# Ceiling-mounted projector with mount and remote

## Who needs it
- Schools and meeting rooms that want a projector fixed overhead, clear of tables and hands.
- One installer hangs and aims it. Untrained staff run it from the floor or a step stool.

## Goals
- 1280 × 720 colour picture, readable with the room lights dimmed.
- Picture width adjustable by at least 8 % at the projector; focus set by hand. Both settings must stay put.
- The picture falls below the lens, clear of the ceiling.
- Warm exhaust air must not cross the picture beam.
- The remote has a storage place on the projector, within reach from below.

## Size and mass, without the mount
- At most 300 mm wide, 215 mm deep (along the throw) and 95 mm high.
- At most 2.5 kg.

## Mount
- Fixes to four M6 anchors in the ceiling, and to M4 threads in the projector.
- Height adjustable over at least 180 mm, to any value.
- Swivel all round, pitch at least 15° and roll at least 8° each way. Setting one must not lose the others.
- Carries four times the projector's weight.

## Power, connections and environment
- 100 to 240 V mains through an IEC 60320 C14 inlet; at most 300 W.
- HDMI type A, DE-15 video and 3.5 mm audio sockets.
- Remote runs on one CR2032 or CR2025 cell.
- Indoor rooms up to 35 °C, several hours at a time.

## Service and safety
- Staff can replace the light source with a screwdriver, without reaching the electronics.
- The light source goes off when its cover is opened, and stays contained if it breaks.

## Volume
- 50,000 a year.

## Design

**1. Loads and heat**

The mass limit of 2.5 kg weighs 25 N, so the mount is designed for 100 N. At a full input of 260 W and an air rise of 20 K, the case needs 260 / (1.2 × 1000 × 20) = 0.011 m³/s of air. These two numbers size the mount and the vents.

**2. One reflective chip, with the light folded sideways**

A transmissive panel wants its lamp behind it. Lens (78.5 mm), chamber (48 mm), relay and tunnel (60 mm) and lamp module (58 mm) in line come to about 245 mm, against 215 mm allowed. A micromirror chip is lit from its front, so the lamp can stand beside the chamber and use the width.

- A 200 W mercury lamp has an arc short enough to focus into a 5.5 × 3.2 mm light tunnel. A colour wheel at 7,200 rpm stands before the tunnel.
- Two lenses, a fold mirror and a field lens carry the light to the chip.
- The 0.65 inch chip is about 8.1 mm high and sits 4.5 mm off the lens axis. Half its height is less than that, so the whole picture falls below the axis.
- The engine body is die-cast aluminium. Its lens and chip faces are milled in one set-up, so they stay parallel.
- Four springs press chip and heat sink home: 4 × 7 N/mm × 3.6 mm = 100 N.

**3. A lamp that lifts out of a closed well**

The lamp sits in a holder of PPS-GF40, inside a lamp house of the same heat-resistant resin. Filter, fine meshes, the bulb's rim and a steel lid close the chamber round the burner against a burst. Behind the rim the holder is open for cooling air, so there the house must catch broken glass.

The door could face the room or the ceiling. From below, staff would lower a possibly broken lamp over their heads. I put the door in the base, which faces the ceiling, so the lamp lifts out of its well and the burner's fragments should stay in the holder. The price is that the projector must be unhooked and the mount's arms removed first. A peg on the door holds the interlock switch closed.

**4. Air in at the sides, out at the front**

Each side panel has forty slots, about 3,200 mm² together. A 70 mm fan blows out through a front grille of 5 × 6 cells, about 3,000 mm² across the vanes, at 0.011 / 0.003 = 3.7 m/s. The vanes slant 35° away from the lens. A blower serves the burner alone.

**5. Zoom and focus in slots**

Both lens cells slide in one polycarbonate barrel on steel follower screws. A 40° turn of the zoom ring moves the rear group 3.2 mm; a 50° turn of the focus ring moves the front group 2 mm. A spring between the cells takes up play, and felt pads hold the settings.

**6. Controls on the face that looks down**

The lid is the underside in use. It carries the zoom lever's opening and a dock for the 51 × 80 mm remote. A sprung finger in the dock's roof holds the remote. Inside the remote, 5 mm is free between board and cell cover; a holder 3.7 mm high takes one CR2032 or CR2025, which slides out to the rear.

**7. Height by a clamped column**

Round tubes with a cross pin set height in steps; holes 25 mm apart leave it up to 12.5 mm off. Instead, a 25 × 40 mm tube slides in an outer column that is open along its front. One M5 screw pinches the column's lips between clip and tube.

- At 2 N·m the screw pulls 2 / (0.2 × 0.005) = 2,000 N. Two friction faces at 0.15 hold 600 N.
- Travel is 200 mm, ended by a stop screw. At full drop 72 mm of tube is still inside.

**8. Three separate pivots**

A ball joint frees every direction when it is loosened, so correcting roll loses pitch. Nested steel brackets give each movement its own axis: an upright M6 bolt for swivel, then pitch of 18° and roll of 10° each way, with clamp screws in curved slots. At 100 N and 18°, with the weight about 115 mm below the pivot, the two pitch clamp screws resist 100 × 115 × sin 18° / 18 = 200 N. That is 100 N each; at a friction of 0.15 it takes about 700 N of clamping, a third of what an M5 screw gives at 2 N·m.

The hub hooks sideways onto two studs and drops 7 mm, so the projector hangs before any screw is in. Three slotted arms reach three M4 inserts in the base.

**Making it at 50,000 a year**

- Case, windows, lens parts, lamp holder and house, and remote shells: injection moulding, with even walls and draft. The main case pieces are flame-rated PC-ABS.
- Engine body: die casting, 2° draft, then milling, drilling and tapping.
- Mount brackets, shield, engine cover and lamp bracket: progressive stamping, one thickness each. Clip, yoke and hub are S355; the other mount stampings are DC01.
- Inner column: sawn rectangular tube. Heat sink: sawn extrusion.
- Key mat: compression-moulded silicone.

**Bought**

Lamp bulb, chip and socket, glass, colour wheel and motor, fans, blower, supply, ballast, connectors, cell holder, switches, inserts and screws.

**Assembly**

1. Fit inserts, supply, shield, rear panel and main board to the base. The DE-15 socket's shell stands 5.8 mm past the board's edge and would strike the panel, so the board goes in 7 mm short of its place and then slides back.
2. Build the engine: glass, tunnel, cover with wheel, chip, heat sink, lens and lamp house. Screw it to the base.
3. Add ballast, blower and fans, then front and side panels.
4. Screw on the lid, which traps the panels. Fit lamp, door and remote.
5. Screw arms and hub to the base. Fix the ceiling plate, hang the column, hook on the projector, aim and tighten.

**Check against the brief**

| Target | Verdict |
|---|---|
| 300 × 215 × 95 mm | Met: 270.5 × 193 × 83 mm over lever, feet, focus ring and inlet screws |
| 2.5 kg | About 1.9 kg by estimate; to be weighed |
| 1280 × 720 | Met by the chip |
| Readable in dimmed light | To be tested |
| 8 % picture adjustment | About 10 % by estimate; to be tested with the bought lens groups |
| Settings stay put | To be tested |
| Picture below the lens | Met with the projector level |
| Exhaust clear of the beam | Vanes point away; to be tested |
| Remote stored within reach | Docked in the lid, 516 to 716 mm below the ceiling; reach from a step stool must be worked out from the room's height |
| Four M6 anchors, M4 threads | Met: four slots, three inserts |
| Height 180 mm, any value | Met: 200 mm |
| Swivel, pitch 15°, roll 8°, set separately | Met: all round, 18°, 10° |
| Four times the weight | To be tested at 100 N |
| Mains, 300 W | Met: 100 to 240 V, 260 W |
| Sockets and remote cell | Met: HDMI, DE-15 and 3.5 mm sockets on the main board, holder for one cell in the remote |
| 35 °C room | Not met at the upper estimate, where the cut-out stops the lamp; to be tested once the duct runs cooler |
| Light source changed with a screwdriver | Met, but only after unhooking and removing the arms; the lamp house closes off the electronics |
| Off when opened, contained if broken | Interlock fitted, burner's chamber closed; burst to be tested, also for reflector glass leaving the house |
| 50,000 a year | The processes suit it; not shown until cycle times and assembly hours are worked out |

Weak spots:

- In a 35 °C room the lamp duct's air is estimated at 90 to 105 °C, close to the 100 °C cut-out on its roof. At the upper end the lamp would go off, so before release the air slots at the rear of the lamp house must grow, without starving supply and ballast, until the cut-out stays closed in a run of several hours at 35 °C. The model doesn't have these larger slots yet. Supply and ballast temperatures also want measuring.
- The mount's tongue is estimated to ring at 144 Hz, not far above the wheel's 120 Hz. Before release the picture's shake must be measured at several heights; if it shows, the tongue must be thicker than its 2.5 mm.
- The sliding column may wear its paint, though it is a part that is set once. This stays open: if repeated sliding bares the steel, the tube must be plated instead.

design.py (build123d, millimetres) builds the pieces and their assembly, and ends with product, the parts list, where each made piece names the folder of its shop programs. Part 1 of 3:

FILE: design.py
"""Micromirror projector, hanging lid-down from a telescoping ceiling mount."""

from math import atan2, cos, degrees, radians, sin, tan

from build123d import *


CUT, KEEP = Mode.SUBTRACT, Mode.INTERSECT
FRONT, SIDE = Plane.XZ, Plane.YZ
draft, wall, gap = 0.6, 2, 0.1
gate_room = 0.7  # left over a gate mark where a face seats or slides

# Case: plan outlines are (width, depth, corner radius)
case_w, case_d, case_h = 268, 184, 78
outline = (case_w, case_d, 7)
panel_line = (263, 181.6, 10)
front_y, wall_y, seam_y = case_d / 2, panel_line[1] / 2, 85
inner_y, ceiling_z = wall_y - wall, case_h - wall
lid_h, panel_z0, panel_z1, rim_z, brow_z = 6, 4, 66.4, 64.6, 71
lid_line = (case_w + 2.5, case_d, 7)
lid_rows = [(0, (268.5, 165, 3)), (2.2, (270, 181, 6)), (3.5, lid_line), (lid_h, lid_line)]
rib_t, rib_pitch = 1.8, 4.6
rib_z = [10.2 + k * rib_pitch for k in range(14)]
grille_x, cell_pitch, vane_t, vane_angle, grille_depth = 76, 18.5, 1.8, 35, 13
lens_x, lens_z, bezel_r, mouth_r, brow_x = -86, 43, 33.5, 27.5, -58
eye_at, eye_d = (-49, 16.4), 8.2
well_y, well_mouth, well_throat, well_z = -47, (53, 15, 0.6), (41, 9.4, 0.6), 3.5
dock_x, dock_y, dock_w, dock_z = -87, -8, 53, 12.2
rail_y0, rail_y1, rail_z0, rail_tops = 12, 84, 4.1, {-1: 7.1, 1: 5.8}  # unequal, so that the remote goes in keys outward only
catch_y, catch_root, catch_w, catch_depth, catch_lift = 16.5, 32, 8, 0.9, 4.5
post_d, pilot_d, pilot_l, screw_hole = 6, 2.4, 14, 3.4  # for 2.9 mm tapping screws
small_post_d, small_pilot_d, small_hole = 4.4, 1.8, 2.5  # for 2.2 mm tapping screws
rear_towers, tower_z, eyelet_z = [(-122, 70), (-52, 73), (122, 70)], 22, 18
tower_at = [(-122, -70), (122, -70), (-32, -74), *rear_towers]
m4_insert, m3_insert, m2_insert = 5.6, 4, 3  # holes for heat-set inserts, which are drawn without their knurl
feet_at = [(-105, 66), (105, 66), (-40, -62), (105, -62)]

# Remote, from the middle of its front edge on the key face
remote_y, remote_w, remote_l, remote_h = 7.5, 51, 80, 10
remote_wall, face_h, neck_z, mat_z, remote_board_t = 1.4, 3, 5, 2.6, 1
remote_room = (46.2, 75.2, 1)
pad_at, pad_size, menu_size, key_size, key_proud = (0, 24), (37, 30.5, 2), (11, 9.5, 1.5), (8.2, 6.4, 1.5), 0.8
key_at = [(14.6 * c, 45.5 + 9.5 * r) for r in range(4) for c in (-1, 0, 1) if (r, c) != (3, 0)]
arrow_at = [(pad_at[0] + x, pad_at[1] + y) for x, y in ((-14, 0), (14, 0), (0, -11), (0, 11))]
remote_screws = [(-15, 4.8), (15, 4.8), (0, 74.5)]
hatch_w, hatch_y0, hatch_y1, hatch_lug_z, hatch_post_z, cell_y = 26, 24, 78.8, 6.9, 5.8, 38
status_y, status_l, status_lamp_x = -0.3, 15, 12
status_screws = [(-21, 0), (21, 0)]

# Lens, along its own z from the flange
flange_y, flange_t, barrel_l = -17, 3, 59
bore_r, shank_r, zoom_r, lens_play = 18.5, 21.6, 23.3, 0.1
lens_screws = [(x, y) for x in (-27.5, 27.5) for y in (-11, 11)]
zoom_swing, zoom_lift, guide_z, cam_z, zoom_z0, zoom_z1 = 20, 1.6, 10, 20, 5.3, 34
zoom_cell_z, zoom_cell_l, shutter_r, lever_r = 6, 21, 37.8, 45
focus_swing, focus_lift, focus_z, focus_cell_z, cell_front = 25, 1, 48, 40, 67
ring_r, ring_z0, ring_z1, flutes = 26, 60, 78.5, 76
pin_d, pin_hole, pin_thread, glass_r, cam_play = 2.5, 1.3, 2.5, 15.5, 0.3
spring_d, spring_wire, spring_l = 35, 1, focus_cell_z - zoom_cell_z - zoom_cell_l
key_lugs, key_notch = [(0, -21.3), (0, 21.3)], (4.2, 1.8)
cell_inside = [(19.3, cell_front), (19.2, 64.5), (17.8, 64.5), (17.5, 61), (16.5, 61), (16.4, 59), (glass_r + 0.2, 59), (glass_r, focus_cell_z + wall)]

# Light engine, from the lens axis on the flange face
engine_at = (lens_x, flange_y, lens_z)
engine_w, engine_d, engine_l, engine_floor, engine_rim = 64, 48, 92, -21, 18
engine_wall, engine_face, cast_draft, ear_t = 2.4, 3.6, 2, 3.6
cover_t = 1.5  # keeps the motor's tab stiff enough to ring well above the wheel's speed
beam_y, beam_z, relay_half, neck_half = 15, -7, 14.8, 9
relays = [(55, 18, 18), (35, 22, 25.5)]  # flat face, diameter and radius of the crown
field_y, field_d, field_r, lens_edge = 43, 32, 29, 1.5
chip_z = 4.5  # the chip lies off the lens axis to throw the beam clear of the ceiling
mirror_x, mirror_turn, mirror_lean, mirror_d, mirror_t = -9, 36.5, 12.3, 20, 2  # lights the chip from its corner, 25 degrees off its normal
tunnel_size, tunnel_bore, tunnel_roll, trim_x = (28, 9, 8), (5.5, 3.2), 16, 69  # the roll undoes the mirror's turn of the light patch
engine_ears, cover_ears = [(-37, 8), (-37, 40), (56, 34.5)], [(-37, 24), (37, 39), (65.5, 1.5)]
house_screw, house_pegs, peg_d = (84, 36), [(84, 28), (84, 44)], 3
wheel_d, wheel_y, wheel_x, motor_x, motor_screws = 44, beam_y - 17.5, 93.5, 79, (-5.5, 5.5)
chip_size, chip_board_size, board_t, slug_t = (32, 22, 5), (70, 38), 1.6, 3
socket_size, socket_t, socket_pegs = (37, 27), 1.5, [(s * 17, chip_z + s * 11.5) for s in (-1, 1)]
sink_screws, shoulder_d, shoulder_l = [(x, z) for x in (-22, 22) for z in (-11, 11)], 3.5, 20
sink_l, sink_base, sink_depth, fin_t, fin_z = 56, 4, 22, 1.4, (0, 3.6, 7.2, 15, 18.6)
pad_window, chip_window, lens_window, light_window = (16, 8), (26, 14), 28, (9.2, 8.2)
chip_board_y = engine_d + chip_size[2] + socket_t
sink_y = chip_board_y + board_t + 0.5
mirror_at = Location((mirror_x, beam_y, beam_z), mirror_turn) * Rot(0, 90 - mirror_lean, 0)

# Lamp, from the holder's front face on the beam
lamp_at = (14, flange_y + beam_y, lens_z + beam_z)
holder_l, holder_w, bulb_w, filter_x, bulb_x, bulb_rim = 58, 52, 46, 2.6, 22, 4
holder_top, holder_floor, blast_x, blast_w, blast_h, deflector_turn = 23.5, -25, 12.5, 9, 15, 38
plug_at, plug_size, socket_hole = (64, 17), (6.4, 18, 16), (0.6, -14.5)
plug_screws = [(0, -5.5), (0, 5.5)]
holder_screws, seat_pins, seat_pin_d = [(4.9, 26.4), (holder_l + 3.5, -16)], [(13, 8), (50, -14)], 4
bracket_screws, bracket_t, grip_x, grip_h = [(74.5, -20), (74.5, 24)], 1, 70.5, 14
house_top, house_y0, house_y1, step_z = 29.5, -26.5, 30, -10
house_rooms = [(holder_l + 0.5, holder_floor - 1), (69, step_z), (81, holder_top)]  # rear end and floor of the well, the plug's step and the screws' shelf
house_ears = [(18, -44), (91, 10)]
louvre_x, louvre_pitch, louvre_end, inlet_slots = 26.5, 10, -53.5, [5.5 * k - 13 for k in range(6)]
switch_at, switch_holes = (76, 2, 15.5), [(0, -11), (0, 11)]
socket_at = (*plug_at, step_z - 8)
cutout_at, cutout_holes = (44, -46, house_top + 4.5), [(-10, 0), (10, 0)]
door_screws = [(-5.5, 24), (72, -31.5)]
bay_mid, bay_size, bay_z = (37, -1.5), (92, 67, 3), lamp_at[2] + house_top + 1 + wall

# Electrical units: place of the face that is screwed down, and its holes
supply_at, supply_size = (42, 57.5, 65), (101.6, 50.8, 27)  # 2 x 4 inch open frame
supply_holes = [(x, y) for x in (-47.6, 47.6) for y in (-22.2, 22.2)]
ballast_at, ballast_holes = (113, -12.5, 60), [(x, y) for x in (-5, 5) for y in (-37.5, 37.5)]
spout_l = 34.8  # from the blower's axis: its housing stands clear of the colour wheel's rim
blower_at, blower_holes = (lamp_at[0] + blast_x - 15.5, lamp_at[1] + house_y0 - wall - 2 * gap - spout_l, lamp_at[2] + blast_h / 2), [(-21, -13), (-21, 13)]
shield_at, shield_size, shield_t = (*supply_at[:2], 66), (110, 50, 33), 1
grommet_at, grommet_d, clip_at = (15.5, -shield_size[2] / 2), 10, (-52, 53)
shield_holes = [(x, y) for x in (-61.5, 61.5) for y in (-18, 18)]
standoff_holes, standoff_l, earth_x = [(x, y) for x in (-44, 44) for y in (-16, 19)], 18, -61.5
main_size, main_edge = (110, 57), 30.7
main_z = shield_at[2] - shield_size[2] + shield_t - standoff_l - board_t
exhaust_at, exhaust_size, intake_at, intake_size = (77, -67), (70, 20), (-34, 53), (50, 15)
inlet_at, inlet_holes, speaker_at = (-88, 46), (-20, 20), (105, 46)
hdmi_x, vga_x, audio_x = -29, 0, 28
plugs = {"eye": (-33, -22.5), "wheel": (-22, -22.5), "blower": (-10, -22.5), "exhaust": (2, -22.5), "cutout": (12, -22.5), "door": (20, -22.7), "ballast": (31, -22.5),
         "supply": (56, -2), "speaker": (51, 10.5), "intake": (-51, 23.5), "status": (-45, -23), "chip": (-50, 1.5)}  # sockets on the main board's lid side
side_plugs = ("speaker", "intake", "chip")  # their pins stand in a row along y

# Mount, about the column's axis
column_y, sheet_t, bend_r, wide_r, sheet_fit = 14, 2, 1.5, 2, 0.2
clip_t, link_t = 2.5, 3
tongue_t = 2.5  # keeps its own modes clear of the colour wheel's 120 Hz
plate_w, plate_top, hat_w, hat_z = 100, 516, 25.6, 481
ceiling_holes = [(x, y) for x in (-37, 37) for y in (-34.5, 34.5)]
outer_w, outer_d, outer_t, outer_z0, outer_z1, opening_w = 28.4, 43.4, 1.2, 206, 505, 12
tube_w, tube_d, tube_t, tube_r, tube_z0, tube_z1 = 25, 40, 2, 3, 186, 478
tube_y = (tube_d - outer_d) / 2 + outer_t
side_screw_y, top_screw_z, tongue_screw_z = (-8.5, 8.5), 495, 195
guide_screw_z, clip_z, clip_h, claw_w = (225, 335, 446), 465, 27, 5
stop_z, stroke, lead_clip_z = 455, 200, (225, 465)
tongue_z, swivel_y, yoke_w, yoke_z = 183.1, -9, 40, 181.5
pitch_z, pitch_arm, pitch_swing = 156, 18, 18
roll_z, roll_arm, roll_swing, hook_drop = 158, 16, 10, 7
block_w, block_d, block_z, ear_z, ear_w = yoke_w - 2 * (sheet_t + sheet_fit), 40, 122, 165, 32
hub_z, hub_w = 102, 56
arms = [((0, -10), -90), ((18, 6), 30), ((-18, 6), 150)]  # pivot and heading
arm_w, arm_reach, link_w, link_screw, link_leg = 22, 60, 14, 32, 51
m4_hole, m5_hole, m6_hole, clinch_hole, lock_nut_hole = 4.5, 5.5, 6.6, 6.4, 8.7
collar_h = 2  # drawn collars give M5 threads 4 long in 2 mm sheet, as in a standard nut


def slab(z0, z1, size, at=((0, 0),), taper=0.0, mode=Mode.ADD, plane=Plane.XY):
    """Extrudes a circle, rectangle or rounded rectangle at each place from z0 to z1, narrowing toward z1."""
    if taper < 0:
        z0, z1, size, taper = z1, z0, grown(size, slope(abs(z1 - z0), -taper)), -taper
    with BuildSketch() as sketch:
        if isinstance(size, tuple):
            RectangleRounded(*size) if len(size) == 3 else Rectangle(*size)
        else:
            Circle(size / 2)
    solid = extrude(sketch.sketch, abs(z1 - z0), taper=taper, mode=Mode.PRIVATE)
    with Locations(plane.offset(z0)), Locations(*at):
        add(solid if z1 > z0 else solid.mirror(Plane.XY), mode=mode)


def stacked(rows, at=(0, 0), mode=Mode.ADD):
    """Lofts straight through rounded rectangles; rows: (z, size)."""
    sections = []
    for z, size in rows:
        with BuildSketch(Plane.XY.offset(z)) as section, Locations(at):
            RectangleRounded(*size)
        sections.append(section.sketch)
    loft(sections, ruled=True, mode=mode)


def turned(*profile, at=Location(), mode=Mode.ADD):
    """Revolves (radius, z) corners about z."""
    with BuildSketch(FRONT) as sketch:
        Polygon(*profile, align=None)
    add(at * Solid.revolve(sketch.sketch.face(), 360, Axis.Z), mode=mode)


def folded(plane, z0, z1, *path, t=sheet_t, r=bend_r):
    """Extrudes a bent sheet whose middle line has the corners of path."""
    with BuildSketch(plane.offset(z0)) as sketch:
        with BuildLine():
            FilletPolyline(*path, radius=r + t / 2)
        trace(line_width=t)
    extrude(sketch.sketch, z1 - z0, dir=plane.z_dir)


def grown(size, by):
    return tuple(v + by * k for v, k in zip(size, (2, 2, 1))) if isinstance(size, tuple) else size + 2 * by


def shifted(points, origin):
    return [(x + origin[0], y + origin[1]) for x, y in points]


def between(x0, x1, y0, y1, *radius):
    """Size and place of a rectangle, for slab."""
    return (x1 - x0, y1 - y0, *radius), [((x0 + x1) / 2, (y0 + y1) / 2)]


def polar(r, angle):
    return r * cos(radians(angle)), r * sin(radians(angle))


def slope(length, angle=draft):
    return length * tan(radians(angle))


def u_path(width, floor, tip, t=sheet_t):
    """Middle line of a U, from its outside width, the outside of its floor and the height of its tips."""
    x, z = (width - t) / 2, floor + (t if tip > floor else -t) / 2
    return (-x, tip), (-x, z), (x, z), (x, tip)


insert_at = [(x + polar(arm_reach, a)[0], column_y + y + polar(arm_reach, a)[1]) for (x, y), a in arms]
fan_pockets = [(exhaust_at, exhaust_size, exhaust_size[0]), (intake_at, intake_size[::-1], intake_size[0])]
bay_at = shifted([bay_mid], lamp_at)
status_at = (dock_x, status_y)
posts = {  # what stands on the base: height of the posts' ends, and their places
    "Engine": (lens_z + engine_rim, shifted(engine_ears, engine_at)),
    "Supply": (supply_at[2], shifted(supply_holes, supply_at)),
    "Ballast": (ballast_at[2], shifted(ballast_holes, ballast_at)),
    "Blower": (blower_at[2], shifted(blower_holes, blower_at)),
    "House": (lamp_at[2] + house_top, shifted(house_ears, lamp_at)),
    "Shield": (shield_at[2], shifted(shield_holes, shield_at)),
}


# ---------------------------------------------------------------- case

def dock_room(mode):
    slab(0, dock_z, (dock_w, case_d, 1.5), [(dock_x, dock_y + front_y)], draft, mode)


def rail_windows(mode):
    for side, top in rail_tops.items():
        slab(dock_z + wall, top - 0.8, (2.6, rail_y1 - rail_y0 + 0.6), [(dock_x + side * (dock_w / 2 - 1), (rail_y0 + rail_y1) / 2)], 1, mode)


def brow_notch(mode):
    with BuildSketch(Plane.XY.offset(rim_z)) as notch:
        with Locations((brow_x + gap, gap - seam_y)):
            Rectangle(90, 20, align=Align.MAX)
        RectangleRounded(*grown(panel_line, -wall - gap), mode=CUT)
    extrude(notch.sketch, case_h - rim_z, taper=-1, mode=mode)


def make_lid():
    with BuildPart() as lid:
        stacked(lid_rows)
        # Groove for the panels, and the floor inside it
        slab(panel_z0, lid_h, grown(panel_line, 2 * gap), mode=CUT)
        slab(panel_z0, lid_h, grown(panel_line, -wall - 2 * gap))
        for x, y, size in ((0, wall_y - 1.3, (10, 1.8)), (panel_line[0] / 2 - 1.3, 0, (1.8, 10))):  # pockets for the panels' gate marks
            slab(panel_z0 - gate_room, panel_z0, size, [(x, y), (-x, -y)], mode=CUT)
        slab(lid_h, wall, (panel_line[0] - 7, panel_line[1] - 9, 7), taper=5, mode=CUT)
        # Zoom well: a funnel, whose walls follow the zoom ring's shutter
        stacked([(1.8, grown(well_mouth, 1.6)), (well_z + 1.8, grown(well_throat, 1.6))], (lens_x, well_y))
        slab(well_z, 9, grown(well_throat, 1.6), [(lens_x, well_y)], 1)
        stacked([(0, well_mouth), (well_z, well_throat)], (lens_x, well_y), CUT)
        slab(well_z, 10, well_throat, [(lens_x, well_y)], -1, CUT)
        slab(-well_y - 10, -well_y + 10, 2 * shutter_r + 3, [(lens_x, lens_z)], mode=CUT, plane=FRONT)
        # Dock of the remote, open to the rear, with two ramped rails under windows
        slab(wall, dock_z + wall, (dock_w + 2 * wall, wall_y - dock_y + wall), [(dock_x, (wall_y + dock_y - wall) / 2)], 1)
        dock_room(CUT)
        rail_windows(CUT)
        for side, top in rail_tops.items():
            with BuildSketch(SIDE.offset(dock_x + side * (dock_w / 2 - 0.5))):
                Polygon((rail_y0 - 0.5, rail_z0), (rail_y1 - 5, rail_z0), (rail_y1, rail_z0 + 0.2), (rail_y1, top - 0.7), (rail_y1 - 5, top), (rail_y0 - 0.5, top), align=None)
            extrude(amount=1.5, both=True)
        # A springy finger in the dock's roof snaps into the remote's back
        slab(dock_z, dock_z + wall, *between(dock_x - catch_w / 2 - 1.4, dock_x + catch_w / 2 + 1.4, catch_y - 4.4, catch_root), mode=CUT)
        slab(dock_z, dock_z + wall, *between(dock_x - catch_w / 2, dock_x + catch_w / 2, catch_y - 3, catch_root))
        slab(dock_z, key_proud + remote_h - catch_depth, (catch_w, 5.6), [(dock_x, catch_y)], 45)
        # Seat of the status board
        slab(dock_z, dock_z + wall, (34, 9, 1), [status_at], mode=CUT)
        slab(dock_z, 6, small_post_d + 0.2, shifted(status_screws, status_at), 1)
        slab(dock_z + wall, 7.3, small_pilot_d, shifted(status_screws, status_at), draft, CUT)
        # Screw posts, and ribs that hold the fans up on foam
        slab(wall, tower_z, post_d + 0.4, tower_at, draft)
        slab(tower_z, wall, pilot_d, tower_at, draft, CUT)
        for (x, y), (w, d), height in fan_pockets:
            ribs = [(x + s * w / 3, y) if w > d else (x, y + s * d / 3) for s in (-1, 1)]
            slab(wall, ceiling_z - height - 1.4, (1.5, d) if w > d else (w, 1.5), ribs, draft)
    return lid.part


def make_base():
    with BuildPart() as body:
        stacked([(0, outline), (rim_z + 2.2, outline), (case_h, (case_w - 24, case_d - 24, 7))])
    with BuildPart() as shell:
        add(body.part)
        slab(seam_y - 6, inner_y, 2 * bezel_r, [(lens_x, lens_z)], plane=FRONT)  # hump over the lens
        split(bisect_by=Plane.XY.offset(rim_z))
        slab(rim_z, panel_z1 + gap, grown(panel_line, gap), mode=CUT)
        stacked([(panel_z1 + gap, grown(panel_line, -1)), (ceiling_z, (case_w - 26, case_d - 26, 6))], mode=CUT)
        slab(seam_y - 7, front_y, 2 * bezel_r - 3.4, [(lens_x, lens_z)], mode=CUT, plane=FRONT)
        brow_notch(CUT)
    with BuildPart() as base:
        for z, places in posts.values():
            slab(z, ceiling_z + 1, post_d, places, -draft)
            slab(z, min(z + pilot_l, ceiling_z), pilot_d, places, draft, CUT)
        slab(tower_z, case_h, 11, tower_at, -draft)
        slab(case_h - 10, ceiling_z + 1, 11, insert_at, -draft)
        # Ribs carry the mount's three points out to the rim
        (front_x, near_y), (right_x, far_y), (left_x, _) = insert_at
        for x0, y0, x1, y1 in ((front_x, -84, front_x, far_y), (left_x, -76, left_x, 84), (right_x, 31, right_x, 84), (-126, near_y, 41, near_y), (-126, far_y, 126, far_y)):
            slab(ceiling_z + 1, ceiling_z - 6.5, (x1 - x0 + 1.4, y1 - y0 + 1.4), [((x0 + x1) / 2, (y0 + y1) / 2)], draft)
        for place, size, _ in fan_pockets:
            slab(ceiling_z + 1, ceiling_z - 7, grown(size, 2), [place], draft)
            slab(ceiling_z, ceiling_z - 7, grown(size, 0.4), [place], -draft, CUT)
        # Ribs behind the panels' upper edges
        slab(rim_z - 1, ceiling_z, (1.3, 5), [(x, s * (inner_y - 2.75)) for x, s in ((-45, -1), (5, -1), (-108, 1), (left_x, 1), (5, 1), (right_x, 1))], -draft)
        slab(rim_z - 1, ceiling_z, (5, 1.3), [(s * (panel_line[0] / 2 - wall - 2.75), y) for s in (-1, 1) for y in (near_y, 15, far_y)], -draft)
        add(body.part, mode=KEEP)
        add(shell.part)
        slab(tower_z + wall, case_h, 7.4, tower_at, -draft, CUT)
        slab(tower_z, tower_z + wall, screw_hole, tower_at, mode=CUT)
        slab(case_h, case_h - 8.5, m4_insert + 0.08, insert_at, draft, CUT)
        # Lamp bay: ledge for the door, and a floor that opens only into the lamp house
        slab(ceiling_z - wall, ceiling_z, grown(bay_size, 1.5 + wall), bay_at)
        slab(ceiling_z, bay_z - wall, grown(bay_size, wall), bay_at, 1)
        slab(ceiling_z, case_h, grown(bay_size, 1.5), bay_at, mode=CUT)
        slab(ceiling_z, case_h, (14, 2 * gate_room), shifted([(0, bay_size[1] / 2 + 1.5)], bay_at[0]), mode=CUT)  # pocket for the door's gate mark
        slab(ceiling_z, bay_z, bay_size, bay_at, 1, CUT)
        size, middle = house_plan(house_rooms[-1][0], 0.5)
        slab(bay_z - wall, bay_z, size, shifted(middle, lamp_at), mode=CUT)
        slab(ceiling_z, bay_z, 8, shifted(door_screws, lamp_at), -draft)
        slab(ceiling_z, ceiling_z - 6, m3_insert + 0.04, shifted(door_screws, lamp_at), draft, CUT)
    return base.part


def ribbed_wall(plane, start, corners, ribs):
    """The stretch of the case's wall beyond start, inside the given corners; ribs: (length, places)."""
    slab(panel_z0, brow_z, panel_line)
    for length, places in ribs:
        slab(start, start + 10, (length, rib_t + 0.1), places, draft, plane=plane)
    slab(0, case_h, outline, mode=KEEP)
    with BuildSketch(plane.offset(start)) as stretch:
        Polygon(*corners, align=None)
    extrude(stretch.sketch, 12, dir=plane.z_dir, taper=draft, mode=KEEP)
    slab(0, case_h, grown(panel_line, -wall), mode=CUT)


def band(half):
    return [(-half, panel_z0), (half, panel_z0), (half, panel_z1), (-half, panel_z1)]


def grille_wedges(half):
    """Each cell is split on its diagonal: one wedge enters from the front (half = 1), the other from behind (half = -1)."""
    w, h, run, dz = cell_pitch - vane_t, 2 * rib_pitch - rib_t, slope(grille_depth, vane_angle), slope(grille_depth)
    wedge = Pos(-w / 2, 0, -h / 2) * Solid.make_wedge(w, grille_depth, h, w - run, dz, w - run, h - dz)
    wedge = wedge if half > 0 else Location((-run, grille_depth), 180) * wedge
    return [Pos(grille_x + k * cell_pitch, -front_y, z) * wedge for k in range(-2, 3) for z in rib_z[1:12:2]]

def make_front_panel():
    half, rise = case_w / 2 + 1, brow_z - panel_z1
    corners = band(half)[:3] + [(brow_x, panel_z1), (brow_x - rise, brow_z), (9 - half, brow_z), (-half, panel_z1)]
    on_axis = Location((lens_x, 0, lens_z), (90, 0, 0))
    with BuildPart() as panel:
        ribbed_wall(FRONT, seam_y, corners, [(2 * half, [(0, z) for z in rib_z[:12]]), (90, [(brow_x - 45, z) for z in rib_z[12:]])])
        # Lens bezel
        slab(seam_y, front_y, 2 * bezel_r - 2, [(lens_x, lens_z)], mode=CUT, plane=FRONT)
        turned((bezel_r, inner_y), (bezel_r - 0.2, front_y + 0.4), (bezel_r - 2, front_y + 0.4), (mouth_r, seam_y + 1.6), (mouth_r, seam_y + gap),
               (mouth_r + 1.5, seam_y + gap), (bezel_r - 1.9, inner_y), at=on_axis)
        slab(inner_y, front_y, eye_d + gap, [eye_at], mode=CUT, plane=FRONT)
        # Exhaust grille: vanes slant away from the beam
        slab(wall_y, front_y, (4 * cell_pitch, 12 * rib_pitch - rib_t), [(grille_x, rib_z[6])], plane=FRONT)
        w, h, deep = 5 * cell_pitch + vane_t, 12 * rib_pitch + rib_t + 0.4, grille_depth - front_y + inner_y
        frame = Solid.make_wedge(w, deep, h, gap, gap, w - slope(grille_depth, vane_angle), h - gap)
        add(Pos(grille_x - w / 2, -inner_y, rib_z[6] - h / 2) * frame)
        for half in (1, -1):
            add(grille_wedges(half), mode=CUT)
    return panel.part


def make_side_panel():
    start = case_w / 2 - 9
    with BuildPart() as panel:
        ribbed_wall(SIDE, start, band(seam_y - gap), [(case_d, [(0, z) for z in rib_z[:12]])])
        vents = [(y, z + rib_pitch / 2) for y in (-57, -19, 19, 57) for z in rib_z[1:11]]
        slab(panel_line[0] / 2, start, (34, 2.4), vents, 1, CUT, SIDE)
    return panel.part


def eyelets(z0, mode):
    slab(z0, eyelet_z + 2, (post_d + 1.4, post_d + 0.6, post_d / 2 + 0.2), [(-x, -y) for x, y in rear_towers], mode=mode)


def make_rear_panel():
    """Built like the front one; it is turned half round in the product. The lid's rear posts pass through its three eyelets, which are slotted along the panel."""
    port_z, port_x = main_z + board_t, shield_at[0]
    through = dict(mode=CUT, plane=FRONT)
    with BuildPart() as panel:
        ribbed_wall(FRONT, seam_y, band(case_w / 2 + 1), [(20, [(s * (case_w / 2 - 3), z) for s in (-1, 1) for z in rib_z[:12]])])
        slab(inner_y, wall_y, (dock_w + 2 * wall + 0.6, 2 * (dock_z + wall + 0.2)), [(-dock_x, 0)], **through)
        slab(inner_y, wall_y, (21, 11, 2), [(-port_x - hdmi_x, port_z + 3.3)], **through)  # HDMI type A plug
        slab(inner_y, wall_y, (32, 11, 1), [(-port_x - vga_x, port_z + 6.3)], **through)  # DE-15, posts 25 apart
        slab(inner_y, wall_y, 8, [(-port_x - audio_x, port_z + 2.6)], **through)  # 3.5 mm jack
        slab(inner_y, wall_y, (27.6, 20, 2), [(-inlet_at[0], inlet_at[1])], **through)  # IEC 60320 C14
        inlet_posts = [(x - inlet_at[0], inlet_at[1]) for x in inlet_holes]
        slab(inner_y, inner_y - 6, post_d + 0.2, inlet_posts, 1, plane=FRONT)
        slab(inner_y - 6, wall_y, pilot_d, inlet_posts, **through)
        for x, y in rear_towers:
            slab(inner_y + 0.2, y - 5.5, (10.4, 1.7), [(-x, eyelet_z)], draft, plane=FRONT)
        eyelets(eyelet_z - 2, CUT)
        # Speaker seat and slots
        slab(inner_y, inner_y - 2.5, 31, [(-speaker_at[0], speaker_at[1])], plane=FRONT)
        slab(inner_y, inner_y - 2.5, 28.2, [(-speaker_at[0], speaker_at[1])], **through)
        slab(inner_y, wall_y, (16, 2, 0.9), [(-speaker_at[0], speaker_at[1] + 4 * k) for k in range(-2, 3)], **through)
    return panel.part


def make_lamp_door():
    """From the lamp's front face; the cross-shaped peg holds the door switch closed. The mount's arms come off for a change of lamp."""
    with BuildPart() as door:
        slab(0, wall, grown(bay_size, 1.3), [bay_mid])
        slab(0, -2.5, (1.2, 36), shifted([(s * (bay_size[0] / 2 - 1), 0) for s in (-1, 1)], bay_mid))
        slab(0, -2.5, (56, 1.2), shifted([(0, s * (bay_size[1] / 2 - 1)) for s in (-1, 1)], bay_mid))
        slab(0, lamp_at[2] + switch_at[2] + 1.5 - ceiling_z, (1.7, 7), [Location(switch_at[:2], a) for a in (0, 90)], draft)
        slab(0, wall, screw_hole, door_screws, mode=CUT)
    return door.part


def make_infrared_window():
    """A cap from the inside of the front panel; the receiver sits on its rim."""
    r, high = eye_d / 2, front_y - inner_y + 0.6
    with BuildPart() as window:
        turned((r + 2, -1.2), (r + 2, 0), (r, 0), (r - 0.05, high), (0, high), (0, high - 1.3), (r - 1.4, high - 1.3), (r - 1.3, -1.2))
        fillet(window.edges().filter_by(GeomType.CIRCLE).sort_by(Axis.Z)[-1], 0.8)
    return window.part


def make_status_window():
    size = (dock_w - 0.6, status_l, 1.3)
    lamps = [(s * status_lamp_x, -0.5) for s in (-1, 1)]
    with BuildPart() as window:
        slab(0, dock_z, size, taper=draft)
        slab(dock_z, 1.5, grown(size, -1.4)[:2], taper=draft, mode=CUT)
        slab(0, 0.3, (10.4, 7, 1), lamps, mode=CUT)  # frames of the two lamps
        slab(0, 0.3, (8.8, 5.4, 0.4), lamps)
    return window.part


# ---------------------------------------------------------------- remote

remote_mid = [(0, remote_l / 2)]


def make_remote_face():
    with BuildPart() as face:
        slab(0, face_h, (remote_w, remote_l, 1.5), remote_mid)
        fillet(face.edges().group_by(Axis.Z)[0], 0.8)
        slab(remote_wall, face_h, remote_room, remote_mid, mode=CUT)
        slab(0, remote_wall, grown(pad_size, 0.3), [pad_at], mode=CUT)
        slab(0, remote_wall, grown(key_size, 0.25), key_at, mode=CUT)
        # Two screw posts, and a boss for the insert of the cell cover's screw
        slab(remote_wall, remote_h - 3.2, small_post_d, remote_screws[:2], draft)
        slab(remote_h - 3.2, 1, small_pilot_d, remote_screws[:2], draft, CUT)
        slab(remote_wall, hatch_post_z, 2 * m2_insert + gap, remote_screws[2:], draft)
        slab(remote_wall, face_h, (4, 2), shifted([(0, m2_insert)], remote_screws[2]))
        slab(hatch_post_z, remote_wall, m2_insert + 0.02, remote_screws[2:], draft, CUT)
    return face.part


def diode_notch(mode):
    slab(face_h, 7, (6, 8), taper=1, mode=mode)


def wide_groove(mode):
    slab(face_h, rail_tops[-1] - key_proud, *between(-remote_w, 1.4 - remote_w / 2, -1, remote_l + 1), mode=mode)


def hatch_opening(mode):
    slab(remote_h, remote_h - remote_wall, *between(-hatch_w / 2, hatch_w / 2, hatch_y0, hatch_y1, 1), mode=mode)
    slab(remote_h, hatch_lug_z, 8.4, remote_screws[2:], mode=mode)


def make_remote_back():
    """The neck leaves a groove each side for the dock's rails; a hatch opens over the cell and the lane that it slides out into."""
    floor = remote_h - remote_wall
    with BuildPart() as back:
        slab(neck_z, remote_h, (remote_w, remote_l, 1.5), remote_mid, 1)
        fillet(back.edges().group_by(Axis.Z)[-1], 0.8)
        slab(face_h, neck_z, (remote_w - 2.8, remote_l, 1.5), remote_mid)
        wide_groove(CUT)
        slab(face_h, floor, remote_room, remote_mid, draft, CUT)
        slab(floor, mat_z + remote_board_t, (3, 1.2), [(s * (remote_room[0] / 2 - 1), y) for s in (-1, 1) for y in (14, 40, 68)], draft)
        slab(remote_h - 3.2, floor, 7, remote_screws[:2])
        slab(remote_h - 2, remote_h, 4.6, remote_screws[:2], mode=CUT)
        slab(floor - 0.6, floor, (9, 5), [(0, catch_y - remote_y)])
        slab(remote_h, remote_h - catch_depth - gap, (7, 3.2), [(0, catch_y - remote_y)], 45, CUT)
        # Ledges for the cell cover
        slab(floor - 1.2, floor, (5, 5), [(s * hatch_w / 2, hatch_y0) for s in (-1, 1)])
        slab(hatch_post_z, hatch_lug_z, 8, remote_screws[2:])
        hatch_opening(CUT)
        slab(face_h, remote_h, small_hole, remote_screws, mode=CUT)
        diode_notch(CUT)
    return back.part


def make_cell_cover():
    """Its tongue hooks under the back, and the rear screw holds it down."""
    floor = remote_h - remote_wall
    with BuildPart() as cover:
        slab(floor, remote_h, *between(gap - hatch_w / 2, hatch_w / 2 - gap, hatch_y0 + 0.2, hatch_y1 - gap, 1))
        slab(floor - 1.1, floor, *between(-6, 6, hatch_y0 - 1.5, hatch_y0 + 2))
        slab(hatch_lug_z, floor, 6.8, remote_screws[2:])
        slab(remote_h - 2, remote_h, 4.6, remote_screws[2:], mode=CUT)
        slab(hatch_lug_z, remote_h, small_hole, remote_screws[2:], mode=CUT)
    return cover.part


def remote_sheet(z0, z1):
    slab(z0, z1, grown(remote_room, -0.3), remote_mid)
    slab(z0, z1, (small_post_d + 0.6, 10, 2.4), shifted(remote_screws[:2], (0, -2.5)), mode=CUT)
    slab(z0, z1, (2 * m2_insert + 0.6, 10, 3.2), shifted(remote_screws[2:], (0, 1.7)), mode=CUT)


def make_key_mat():
    """Each key and each arrow stands on a web over a hollow of its own, with a carbon pill 0.4 above its contact; the pills are drawn as part of the mat"""
    with BuildPart() as mat:
        remote_sheet(remote_wall, mat_z)
        slab(-key_proud, remote_wall, pad_size, [pad_at])
        slab(-key_proud, remote_wall, key_size, key_at)
        fillet(mat.edges().group_by(Axis.Z)[0], 0.7)
        slab(-key_proud, 0.4, (21, 15.5, 2), [pad_at], 45, CUT)
        slab(0.4, remote_wall, grown(menu_size, 1.2), [pad_at], mode=CUT)
        slab(remote_wall, -key_proud, menu_size, [pad_at], 5)
        slab(mat_z - 0.65, mat_z, grown(menu_size, 0.9), [pad_at], mode=CUT)
        slab(mat_z - 0.65, mat_z, (11.4, 13.5, 1), shifted([(-13.7, 0), (13.7, 0)], pad_at), mode=CUT)
        slab(mat_z - 0.65, mat_z, (30, 8.4, 1), shifted([(0, -12), (0, 12)], pad_at), mode=CUT)
        slab(mat_z - 0.65, mat_z, grown(key_size, 0.9), key_at, mode=CUT)
        slab(mat_z - 0.65, mat_z - 0.4, 4, key_at + arrow_at + [pad_at])
    return mat.part


def make_remote_board():
    with BuildPart() as board:
        remote_sheet(0, remote_board_t)
    return board.part


def make_status_board():
    with BuildPart() as board:
        slab(0, board_t, (50, 14, 1))
        slab(0, board_t, small_hole, status_screws, mode=CUT)
    return board.part


# ---------------------------------------------------------------- zoom lens

def bore(z):
    return bore_r + slope(z)


def shank(z):
    return shank_r - slope(z)


def tracks(z, r, swing, lift, play, mode):
    """Two opposite slots in a wall of outside radius r: a pin that swings so far each way rises by lift."""
    half = r * sin(radians(swing))
    with BuildSketch(SIDE) as track:
        SlotCenterPoint((0, z), (half, z + lift * r / (r - 1)), pin_d + play)
    cutter = extrude(track.sketch, 40, dir=(1, 0, 0), mode=Mode.PRIVATE)
    add([cutter, cutter.rotate(Axis.Z, 180)], mode=mode)


def pin_seats(z, mode):
    slab(-40, 40, pin_hole, [(0, z)], mode=mode, plane=SIDE)


def barrel_tracks(mode):
    slab(-40, 40, (pin_d + 0.15, pin_d + 2 * zoom_lift + 1, 1), [(0, cam_z)], mode=mode, plane=SIDE)
    tracks(focus_z, shank(focus_z), focus_swing, focus_lift, 0.15, mode)
    pin_seats(guide_z, mode)


def ring_bore(mode):
    slab(zoom_z0, zoom_z1, 2 * (shank(zoom_z0) + lens_play), [Rot(0, 0, 90)], draft, mode)


def ring_tracks(mode):
    tracks(guide_z, zoom_r, zoom_swing, 0, 0.15, mode)
    tracks(cam_z + 0.05, zoom_r + 0.4, zoom_swing, -zoom_lift, cam_play, mode)  # the spring holds the pins on the rear flank


def make_lens_barrel():
    """A straight slot guides the zoom cell; a slanted one screws the focus cell along."""
    with BuildPart() as barrel:
        slab(0, flange_t, (engine_w, 2 * shank_r + 6, 5))
        turned((0, flange_t), (shank(flange_t), flange_t), (shank(barrel_l), barrel_l), (0, barrel_l))
        turned((0, flange_t), (bore(flange_t), flange_t), (bore(barrel_l), barrel_l), (0, barrel_l), mode=CUT)
        slab(0, flange_t, lens_window, mode=CUT)
        slab(0, flange_t, 2.9, lens_screws, mode=CUT)
        barrel_tracks(CUT)
    return barrel.part


def make_zoom_ring():
    """Drawn in the middle of its swing. The level track holds it on the barrel, the slanted one is the cam."""
    with BuildPart() as ring:
        turned((shutter_r - wall, zoom_z1), (shutter_r - wall + gap, zoom_z1 - 8), (shutter_r - gap, zoom_z1 - 8), (shutter_r, zoom_z1))  # shutter
        with BuildSketch(Plane.XY.offset(zoom_z1)):
            Polygon((0, 0), polar(60, -135), polar(60, -45), align=None)
        extrude(amount=-8, taper=1, mode=KEEP)
        with BuildSketch(Plane.XY.offset(zoom_z1)):  # web
            Polygon((0, 0), polar(60, -120), polar(60, -60), align=None)
            Circle(shutter_r - 1, mode=KEEP)
        extrude(amount=-wall)
        slab(zoom_z1, zoom_z1 - 7, *between(-1.4, 1.4, -lever_r, 1 - shutter_r, 1), 1)  # lever
        slab(zoom_z0, zoom_z1, 2 * zoom_r, [Rot(0, 0, 90)], -draft)
        ring_bore(CUT)
        ring_tracks(CUT)
    return ring.part


def make_zoom_cell():
    z0, z1 = zoom_cell_z, zoom_cell_z + zoom_cell_l
    with BuildPart() as cell:
        turned((13, z0), (bore(z0) - lens_play, z0), (bore(z1) - lens_play, z1), (glass_r + slope(z1 - z0), z1), (glass_r, z0 + wall), (13, z0 + wall))
        slab(z0, z1, (16, 4), [(0, bore(z0) - lens_play - gate_room + 2)], draft, CUT)  # flat for the gate
        pin_seats(cam_z - zoom_lift, CUT)
    return cell.part


def make_focus_cell():
    """The steps at the rear take the spring and the felt pad; the steps in front catch stray light."""
    z0, head = focus_cell_z, cell_front - 5
    with BuildPart() as cell:
        turned((13.1, z0 - 1.5), (16.2, z0 - 1.5), (16.3, z0), (17.6, z0), (17.7, z0 + 4), (bore(z0 + 4) - lens_play, z0 + 4), (bore(head) - lens_play, head), (21.4, head), (21.5, cell_front),
               *cell_inside, (13, z0 + wall))
        slab(cell_front - 2, cell_front, key_notch, key_lugs, mode=CUT)
        pin_seats(focus_z, CUT)
    return cell.part


def make_lens_spring():
    """Pushes the two cells apart, each against one flank of its track."""
    return make_ring(spring_d - 2 * spring_wire, spring_d, spring_l)


def make_focus_ring():
    lip, nose = cell_front + 1.5, ring_r - 0.4
    with BuildPart() as ring:
        turned((19.3, cell_front), (22.2, cell_front), (23.4, cell_front + 4), (24.2, cell_front + 4), (24.4, ring_z0), (ring_r, ring_z0),
               (nose, ring_z1 - 0.4), (nose - 0.3, ring_z1), (nose - 1, ring_z1), (20.8, lip), (19.4, lip))
        with Locations((0, 0, ring_z0)), PolarLocations(ring_r + 0.15, flutes):
            Cone(0.5, 1, ring_z1 - ring_z0, align=(Align.CENTER, Align.CENTER, Align.MIN), mode=CUT)
        slab(cell_front - 1.8, cell_front, grown(key_notch, -gap), key_lugs)  # keys into the cell
    return ring.part


# ---------------------------------------------------------------- light engine

def engine_plan(out, front, rear):
    """Chamber, relay section and tunnel section at the rim."""
    x, relay, neck = engine_w / 2 + out, relay_half + out, neck_half + out
    side = [(x, relay), (62 + out, relay), (62 + out, neck), (engine_l + out, neck)]
    return list(dict.fromkeys([(-x, front), (x, front), *[(u, beam_y - v) for u, v in side], *[(u, beam_y + v) for u, v in side[::-1]], (x, rear), (-x, rear)]))


def engine_room():
    floor = engine_floor + engine_wall
    with BuildPart() as room:
        with BuildSketch(Plane.XY.offset(engine_rim)) as plan:
            Polygon(*engine_plan(-engine_wall, engine_face, engine_d - engine_face), align=None)
            fillet(plan.vertices().sort_by_distance((engine_w / 2, 3))[2:], 1.6)  # the short step at the front stays square
        extrude(amount=floor - engine_rim, taper=cast_draft)
        # Saddles for the glass, and a leaning seat for the mirror
        for x, d, _ in relays:
            slab(floor, beam_z - 4, (4, 34), [(x - lens_edge / 2, beam_y)], cast_draft + 1, CUT)
            slab(x - 4, x + 3, d + gap, [(beam_y, beam_z)], plane=SIDE)
        slab(floor, -9, (30, 8), [(0, field_y)], cast_draft + 1, CUT)
        slab(-field_y, 5 - field_y, field_d + gap, plane=FRONT)
        slab(floor, beam_z - tunnel_size[2] / 2, (3.6, 20), [(84, beam_y)], cast_draft + 1, CUT)
        slab(floor, floor + 2, (6, 20), [(trim_x, beam_y)], cast_draft + 1, CUT)
        slab(floor, beam_z + 1, (6.4, 11, 1.5), [Location((mirror_x, beam_y), mirror_turn) * Pos(-1.4, 0)], cast_draft + 1, CUT)
        slab(-mirror_t, 6, mirror_d + gap, plane=Plane(mirror_at))
    return room.part


def engine_window(side, mode):
    if side == "lens":
        slab(-6, 1, lens_window, taper=-4, mode=mode, plane=FRONT)
    elif side == "chip":
        slab(6 - engine_d, -1 - engine_d, (*chip_window, 2), [(0, chip_z)], taper=-4, mode=mode, plane=FRONT)
    else:
        slab(engine_l - 4, engine_l + 1, light_window, [(beam_y, beam_z)], -4, mode, SIDE)


def make_engine_body(stock=0.0):
    """Light enters by the tunnel, crosses the chamber to the mirror and is folded up onto the chip. Three set screws aim the tunnel."""
    room = engine_room()
    with BuildPart() as body:
        with BuildSketch(Plane.XY.offset(engine_rim)) as plan:
            Polygon(*engine_plan(0, -4, engine_d + 2), align=None)
            fillet(plan.vertices(), 1.8)
        extrude(amount=engine_floor - engine_rim, taper=cast_draft)
        for x, y in engine_ears + cover_ears:
            inward = (3 if x < 0 else -3, 0) if abs(x) < 40 else (0, 3 if y < beam_y else -3)
            slab(engine_rim, engine_rim - ear_t, (8 + 2 * abs(inward[0]), 8 + 2 * abs(inward[1]), 3.9), shifted([inward], (x, y)), cast_draft)
        slab(engine_rim, engine_rim - ear_t, *between(house_screw[0] - 5, house_screw[0] + 5, beam_y, house_pegs[1][1] + 3.6, 3), cast_draft)  # carries the lamp house
        slab(engine_rim, beam_z - 4, (8, 2 * neck_half + 4, 1.9), [(trim_x, beam_y)], cast_draft)
        slab(engine_floor, engine_rim, (engine_w + 6, 6), [(0, -3 - stock), (0, engine_d + 3 + stock)], mode=CUT)  # milled faces
        add(room, mode=CUT)
        for side in ("lens", "chip", "lamp"):
            engine_window(side, CUT)
        if not stock:
            slab(-6, 0, 2.5, lens_screws, mode=CUT, plane=FRONT)
            slab(6 - engine_d, -engine_d, 2.5, sink_screws, mode=CUT, plane=FRONT)
            slab(engine_rim - ear_t, engine_rim, 2.5, cover_ears, mode=CUT)
            slab(engine_rim - ear_t, engine_rim, screw_hole, engine_ears + [house_screw], mode=CUT)
            slab(engine_rim - ear_t, engine_rim, peg_d, house_pegs, mode=CUT)
            slab(engine_floor, beam_z, 2.5, [(trim_x, beam_y)], mode=CUT)
            slab(-beam_y - neck_half - 2, -beam_y + neck_half + 2, 2.5, [(trim_x, beam_z)], mode=CUT, plane=FRONT)
    return body.part


def make_engine_cover():
    """Its bent tab carries the colour wheel's motor."""
    z, x = engine_rim + cover_t / 2, motor_x - cover_t / 2
    with BuildPart() as cover:
        with BuildSketch(Plane.XY.offset(engine_rim)) as plan:
            Polygon(*engine_plan(0, beam_y - relay_half, engine_d), align=None)
            with Locations(*cover_ears):
                Rectangle(10, 14)
            fillet(plan.vertices(), 0.8)
        extrude(amount=cover_t)
        folded(FRONT, -wheel_y - 7, -wheel_y + 7, (cover_ears[2][0] + 3, z), (x, z), (x, beam_z - 10), t=cover_t)
        slab(engine_rim, engine_rim + cover_t, 2.9, cover_ears, mode=CUT)
        slab(x - 1, x + 1, 2.9, [(wheel_y, beam_z + z) for z in motor_screws], mode=CUT, plane=SIDE)
    return cover.part


def make_chip_board():
    with BuildPart() as board:
        slab(0, board_t, (*chip_board_size, 1), [(5, 0)])
        slab(0, board_t, (*grown(pad_window, 0.5), 1), [(0, chip_z)], mode=CUT)
        slab(0, board_t, shoulder_d + 0.2, sink_screws, mode=CUT)
        slab(0, board_t, 2, socket_pegs, mode=CUT)
    return board.part


def make_heat_slug():
    """Reaches through the board and the socket, so that the pad on the chip can be thin."""
    with BuildPart() as slug:
        slab(0, slug_t, (*pad_window, 1))
    return slug.part


def make_heat_sink():
    with BuildPart() as sink:
        with BuildSketch(SIDE) as section:
            Rectangle(sink_base, 2 * fin_z[-1] + fin_t, align=(Align.MIN, Align.CENTER))
            with Locations(*{(0, s * z) for z in fin_z for s in (-1, 1)}):
                Rectangle(sink_depth, fin_t, align=(Align.MIN, Align.CENTER))
            fillet(section.vertices(), 0.5)
        extrude(amount=sink_l / 2, both=True)
        slab(-sink_base, 0, shoulder_d + 0.3, sink_screws, mode=CUT, plane=FRONT)
    return sink.part

# ---------------------------------------------------------------- lamp

def holder_notches(mode):
    slab(holder_top, -12, (6, 24), [(0.5, 0), (holder_l - 0.5, 0)], draft, mode)  # light; the bulb's neck
    slab(holder_top, -blast_h / 2, (blast_w + 0.6, 6.4), [(blast_x, s * holder_w / 2) for s in (-1, 1)], draft, mode)  # blower air, behind mesh
    slab(holder_top, -16, (21, 8), [(42, s * holder_w / 2) for s in (-1, 1)], draft, mode)  # air round the reflector


def make_lamp_holder():
    """Filter, two meshes and the bulb's rim close the chamber against a burst; a vane turns the blower's air into the reflector, at the burner."""
    top, floor, mid = holder_top, holder_floor + wall, [(holder_l / 2, 0)]
    with BuildPart() as holder:
        slab(top, holder_floor, (holder_l, holder_w, 2), mid, draft)
        slab(top, top - 10, post_d, holder_screws, draft)
        slab(top, top - 10, (3, 2.4), shifted([(-3, 0)], holder_screws[1]), draft)
        slab(top, holder_floor, (2.2, 6), holder_screws[:1], draft)  # key: turned round, the holder doesn't enter the house
        slab(top, floor, (holder_l - 2 * wall, holder_w - 2 * wall, 0.8), mid, draft, CUT)
        ribs = [(x, s * (bulb_w / 2 - 0.5)) for x in (filter_x + 2.3, bulb_x - 1.2, bulb_x + bulb_rim + 1.2) for s in (-1, 1)]
        slab(floor, top, (2.1, 4.4), ribs, draft)
        holder_notches(CUT)
        slab(floor, blast_h / 2 + 2.5, (9.5, 1.8), [Location((blast_x - 0.5, -18.8), deflector_turn)], draft)
        slab(top, top - 9.5, pilot_d + 0.1, holder_screws, draft, CUT)
        # A hole places it on the near pin, and a slot in line with both turns it on the far one
        (x0, y0), (x1, y1) = seat_pins
        slab(holder_floor, floor, seat_pin_d + gap, [(x0, y0)], mode=CUT)
        slab(holder_floor, floor, (seat_pin_d + 1.2, seat_pin_d + gap, seat_pin_d / 2), [Location((x1, y1), degrees(atan2(y1 - y0, x1 - x0)))], mode=CUT)
    return holder.part


def make_lamp_bracket():
    """Lid of the lamp module, with an upright grip for finger and thumb."""
    y0, y1, grip_y, z = house_y0 + 0.5, house_y1 - 0.3, (house_y0 + house_y1) / 2, bracket_t / 2
    with BuildPart() as bracket:
        with BuildSketch() as plan:
            with Locations((0, y0)):
                Rectangle(bracket_screws[0][0] + 4.5, y1 - y0, align=Align.MIN)
            with Locations((grip_x - 3, grip_y)):
                Rectangle(20, 32, align=(Align.MIN, Align.CENTER), mode=CUT)
            fillet(plan.vertices(), 1.5)
            with Locations(*holder_screws, *bracket_screws, *shifted(plug_screws, plug_at)):
                Circle(screw_hole / 2, mode=CUT)
        extrude(amount=bracket_t)
        folded(FRONT, -grip_y - 11, -grip_y + 11, (grip_x - 4, z), (grip_x, z), (grip_x, grip_h), t=bracket_t)
        fillet(bracket.edges().filter_by(Axis.X).group_by(Axis.Z)[-1], 3)
        slab(grip_x - 1, grip_x + 1, (14, 5, 2), [(grip_y, grip_h - 5.5)], mode=CUT, plane=SIDE)
    return bracket.part


def house_plan(end, out=0.0):
    return between(-0.5 - out, end + out, house_y0 - out, house_y1 + out, 1 + out)


def house_room(mode):
    for end, floor in house_rooms:
        slab(house_top, floor, *house_plan(end), draft, mode)
    size, middle = house_plan(house_rooms[-1][0], 1)
    slab(house_top, house_top - 1.5, size, middle, 40, mode)  # lead-in


def beam_window(mode):
    slab(1, -4, 18, taper=-1, mode=mode, plane=SIDE)


def louvre(x):
    """A chevron, which lets air pass but neither light nor a finger."""
    y, sections = house_y0 - wall, []
    for z, half, end in ((house_top - wall, 1.45, louvre_end), (house_rooms[0][1] - wall, 0.75, louvre_end + 0.6)):
        line = [(x, y + 3.5), (x, y), (x + louvre_pitch, y - louvre_pitch), (x, y - 2 * louvre_pitch), (x, end)]
        with BuildSketch(Plane.XY.offset(z)) as section:
            Polygon(*shifted(line, (-half, 0)), *shifted(line, (half, 0))[::-1], align=None)
        sections.append(section.sketch)
    loft(sections, ruled=True)


def make_lamp_house():
    """A closed well between the lamp and everything else. It is pegged to the engine, guides the holder onto two pins, and ducts its air to the exhaust fan."""
    (well_end, floor), (step_end, _), _ = house_rooms
    roof, bottom, last = house_top - wall, floor - wall, louvre_x + 3 * louvre_pitch
    from_engine = (engine_at[0] - lamp_at[0], -beam_y)
    lug_screw, pegs, seat = shifted([house_screw], from_engine), shifted(house_pegs, from_engine), engine_rim - beam_z
    with BuildPart() as house:
        for end, z in house_rooms:
            slab(house_top, z - wall, *house_plan(end, wall), draft)
        # Duct, ears for the base, and the lug that lies on the engine
        slab(house_top, roof, *between(house_ears[0][0] - 5, last + louvre_pitch + 3, louvre_end, house_y0, 2))
        slab(house_top, roof, (20, 12, 3), shifted([(-5, 0)], house_ears[1]))
        slab(house_top, roof, *between(pegs[0][0] - 4, 0, pegs[0][1] - 3, pegs[1][1] + 2.6, 2))
        slab(roof, seat, (1.6, 19), lug_screw, draft)
        slab(roof, seat, 4.6, pegs, draft)
        slab(seat, seat - 3, peg_d - gap / 2, pegs)
        slab(roof, seat, post_d, lug_screw, draft)
        slab(house_top, house_top + 2, post_d, lug_screw)
        slab(seat, house_top + 2, pilot_d + 0.1, lug_screw, draft, CUT)
        slab(roof, house_top, screw_hole, house_ears, mode=CUT)
        # Air comes from the blower and through slots at the rear, and leaves between the louvres
        slab(bottom, blast_h / 2, (blast_w + 0.6, 5), [(blast_x, house_y0 - 1.5)], draft, CUT)
        slab(step_z - wall, holder_top - wall, (5, 3.2), [(step_end + 1.2, y) for y in inlet_slots], draft, CUT)
        slab(bottom, roof, *between(louvre_x, last, house_y0 - 4, house_y0 + 1), mode=CUT)
        for k in range(4):
            louvre(louvre_x + k * louvre_pitch)
        # Bosses of the inserts, door switch, lamp socket and cut-out
        slab(holder_top - wall, holder_top - 8, 8, bracket_screws, draft)
        slab(holder_top - wall, switch_at[2], post_d, shifted(switch_holes, switch_at), draft)
        slab(step_z - wall, socket_at[2], post_d, shifted([socket_hole], socket_at), draft)
        slab(house_top, cutout_at[2] - 1, small_post_d, shifted(cutout_holes, cutout_at), draft)
        house_room(CUT)
        slab(holder_top, holder_top - 6, m3_insert + 0.04, bracket_screws, draft, CUT)
        slab(switch_at[2], holder_top, pilot_d + 0.1, shifted(switch_holes, switch_at), draft, CUT)
        slab(holder_top - wall, holder_top, (7.6, 7.6), [switch_at[:2]], mode=CUT)
        slab(socket_at[2], step_z, pilot_d + 0.1, shifted([socket_hole], socket_at), draft, CUT)
        slab(step_z - wall, step_z, grown(plug_size[:2], gap), [plug_at], mode=CUT)
        slab(cutout_at[2] - 1, roof, small_pilot_d + 0.1, shifted(cutout_holes, cutout_at), draft, CUT)
        slab(roof, house_top, 4, [cutout_at[:2]], mode=CUT)
        beam_window(CUT)
        # Guide rails, and the two seat pins on their pads
        slab(floor, holder_top - 1, *between(well_end - 5.5, well_end - 3.3, holder_w / 2 + 0.2, house_y1 + 1), draft)
        slab(step_z, holder_top - 1, *between(well_end, well_end + 2, house_y0 - 1, house_y0 + 4.5), draft)
        slab(floor, holder_floor, 7, seat_pins)
        slab(holder_floor, holder_floor + wall, seat_pin_d, seat_pins)
        slab(holder_floor + wall, holder_floor + wall + 3, seat_pin_d, seat_pins, 22)
    return house.part


# ---------------------------------------------------------------- shield and main board

def make_shield():
    w, d, h = shield_size
    x, foot, web = (w - shield_t) / 2, -shield_t / 2, shield_t / 2 - h
    with BuildPart() as shield:
        folded(FRONT, -d / 2, d / 2, (-x - 13, foot), (-x, foot), (-x, web), (x, web), (x, foot), (x + 13, foot), t=shield_t)
        slab(-h, 1 - h, 6, [(10 * i, 10 * j) for i in range(-3, 4) for j in (-1.5, -0.5, 0.5, 1.5)], mode=CUT)
        slab(-w / 2, w / 2, (26, 21, 2), [(-7, -h / 2)], mode=CUT, plane=SIDE)
        slab(-w / 2, w / 2, grommet_d, [grommet_at], mode=CUT, plane=SIDE)
        slab(-h, 1 - h, 4.2, standoff_holes, mode=CUT)
        slab(-shield_t, 0, screw_hole, shield_holes, mode=CUT)
        slab(-shield_t, 0, 4, [(earth_x, 0)], mode=CUT)
    return shield.part


def make_main_board():
    with BuildPart() as board:
        slab(0, board_t, (*main_size, 2), [(0, main_edge - main_size[1] / 2)])
        slab(0, board_t, 3.2, standoff_holes + [(vga_x + s * 12.5, main_edge - 4.9) for s in (-1, 1)], mode=CUT)  # screws; posts of the DE-15
        slab(0, board_t, 1.7, [(audio_x, main_edge - y) for y in (3.5, 10.5)], mode=CUT)  # pegs of the jack
    return board.part


# ---------------------------------------------------------------- mount

def tapped_walls(width, places, plane, t=sheet_t):
    """M5 threads in collars on the inside of two opposite walls."""
    for s in (-1, 1):
        slab(s * (width / 2 - t), s * (width / 2 - t - collar_h), 5 + t, places, plane=plane)
    slab(-width / 2, width / 2, 5, places, mode=CUT, plane=plane)


def tapped_floor(top, x, t=sheet_t):
    slab(top - t, top - t - collar_h, 5 + t, [(x, 0)])
    slab(top, top - t - collar_h, 5, [(x, 0)], mode=CUT)


def make_ceiling_plate():
    x, top, floor = (hat_w - sheet_t) / 2, plate_top - sheet_t / 2, hat_z + sheet_t / 2
    with BuildPart() as plate:
        folded(FRONT, -plate_w / 2, plate_w / 2, (-plate_w / 2, top), (-x, top), (-x, floor), (x, floor), (x, top), (plate_w / 2, top))
        slab(hat_z, plate_top, (plate_w, plate_w, 4), mode=KEEP)
        slab(top - 1, top + 1, (11, 7, 3.4), [Location((x, y), 45 if x * y > 0 else -45) for x, y in ceiling_holes], mode=CUT)
        tapped_walls(hat_w, [(y, top_screw_z) for y in side_screw_y], SIDE)
    return plate.part
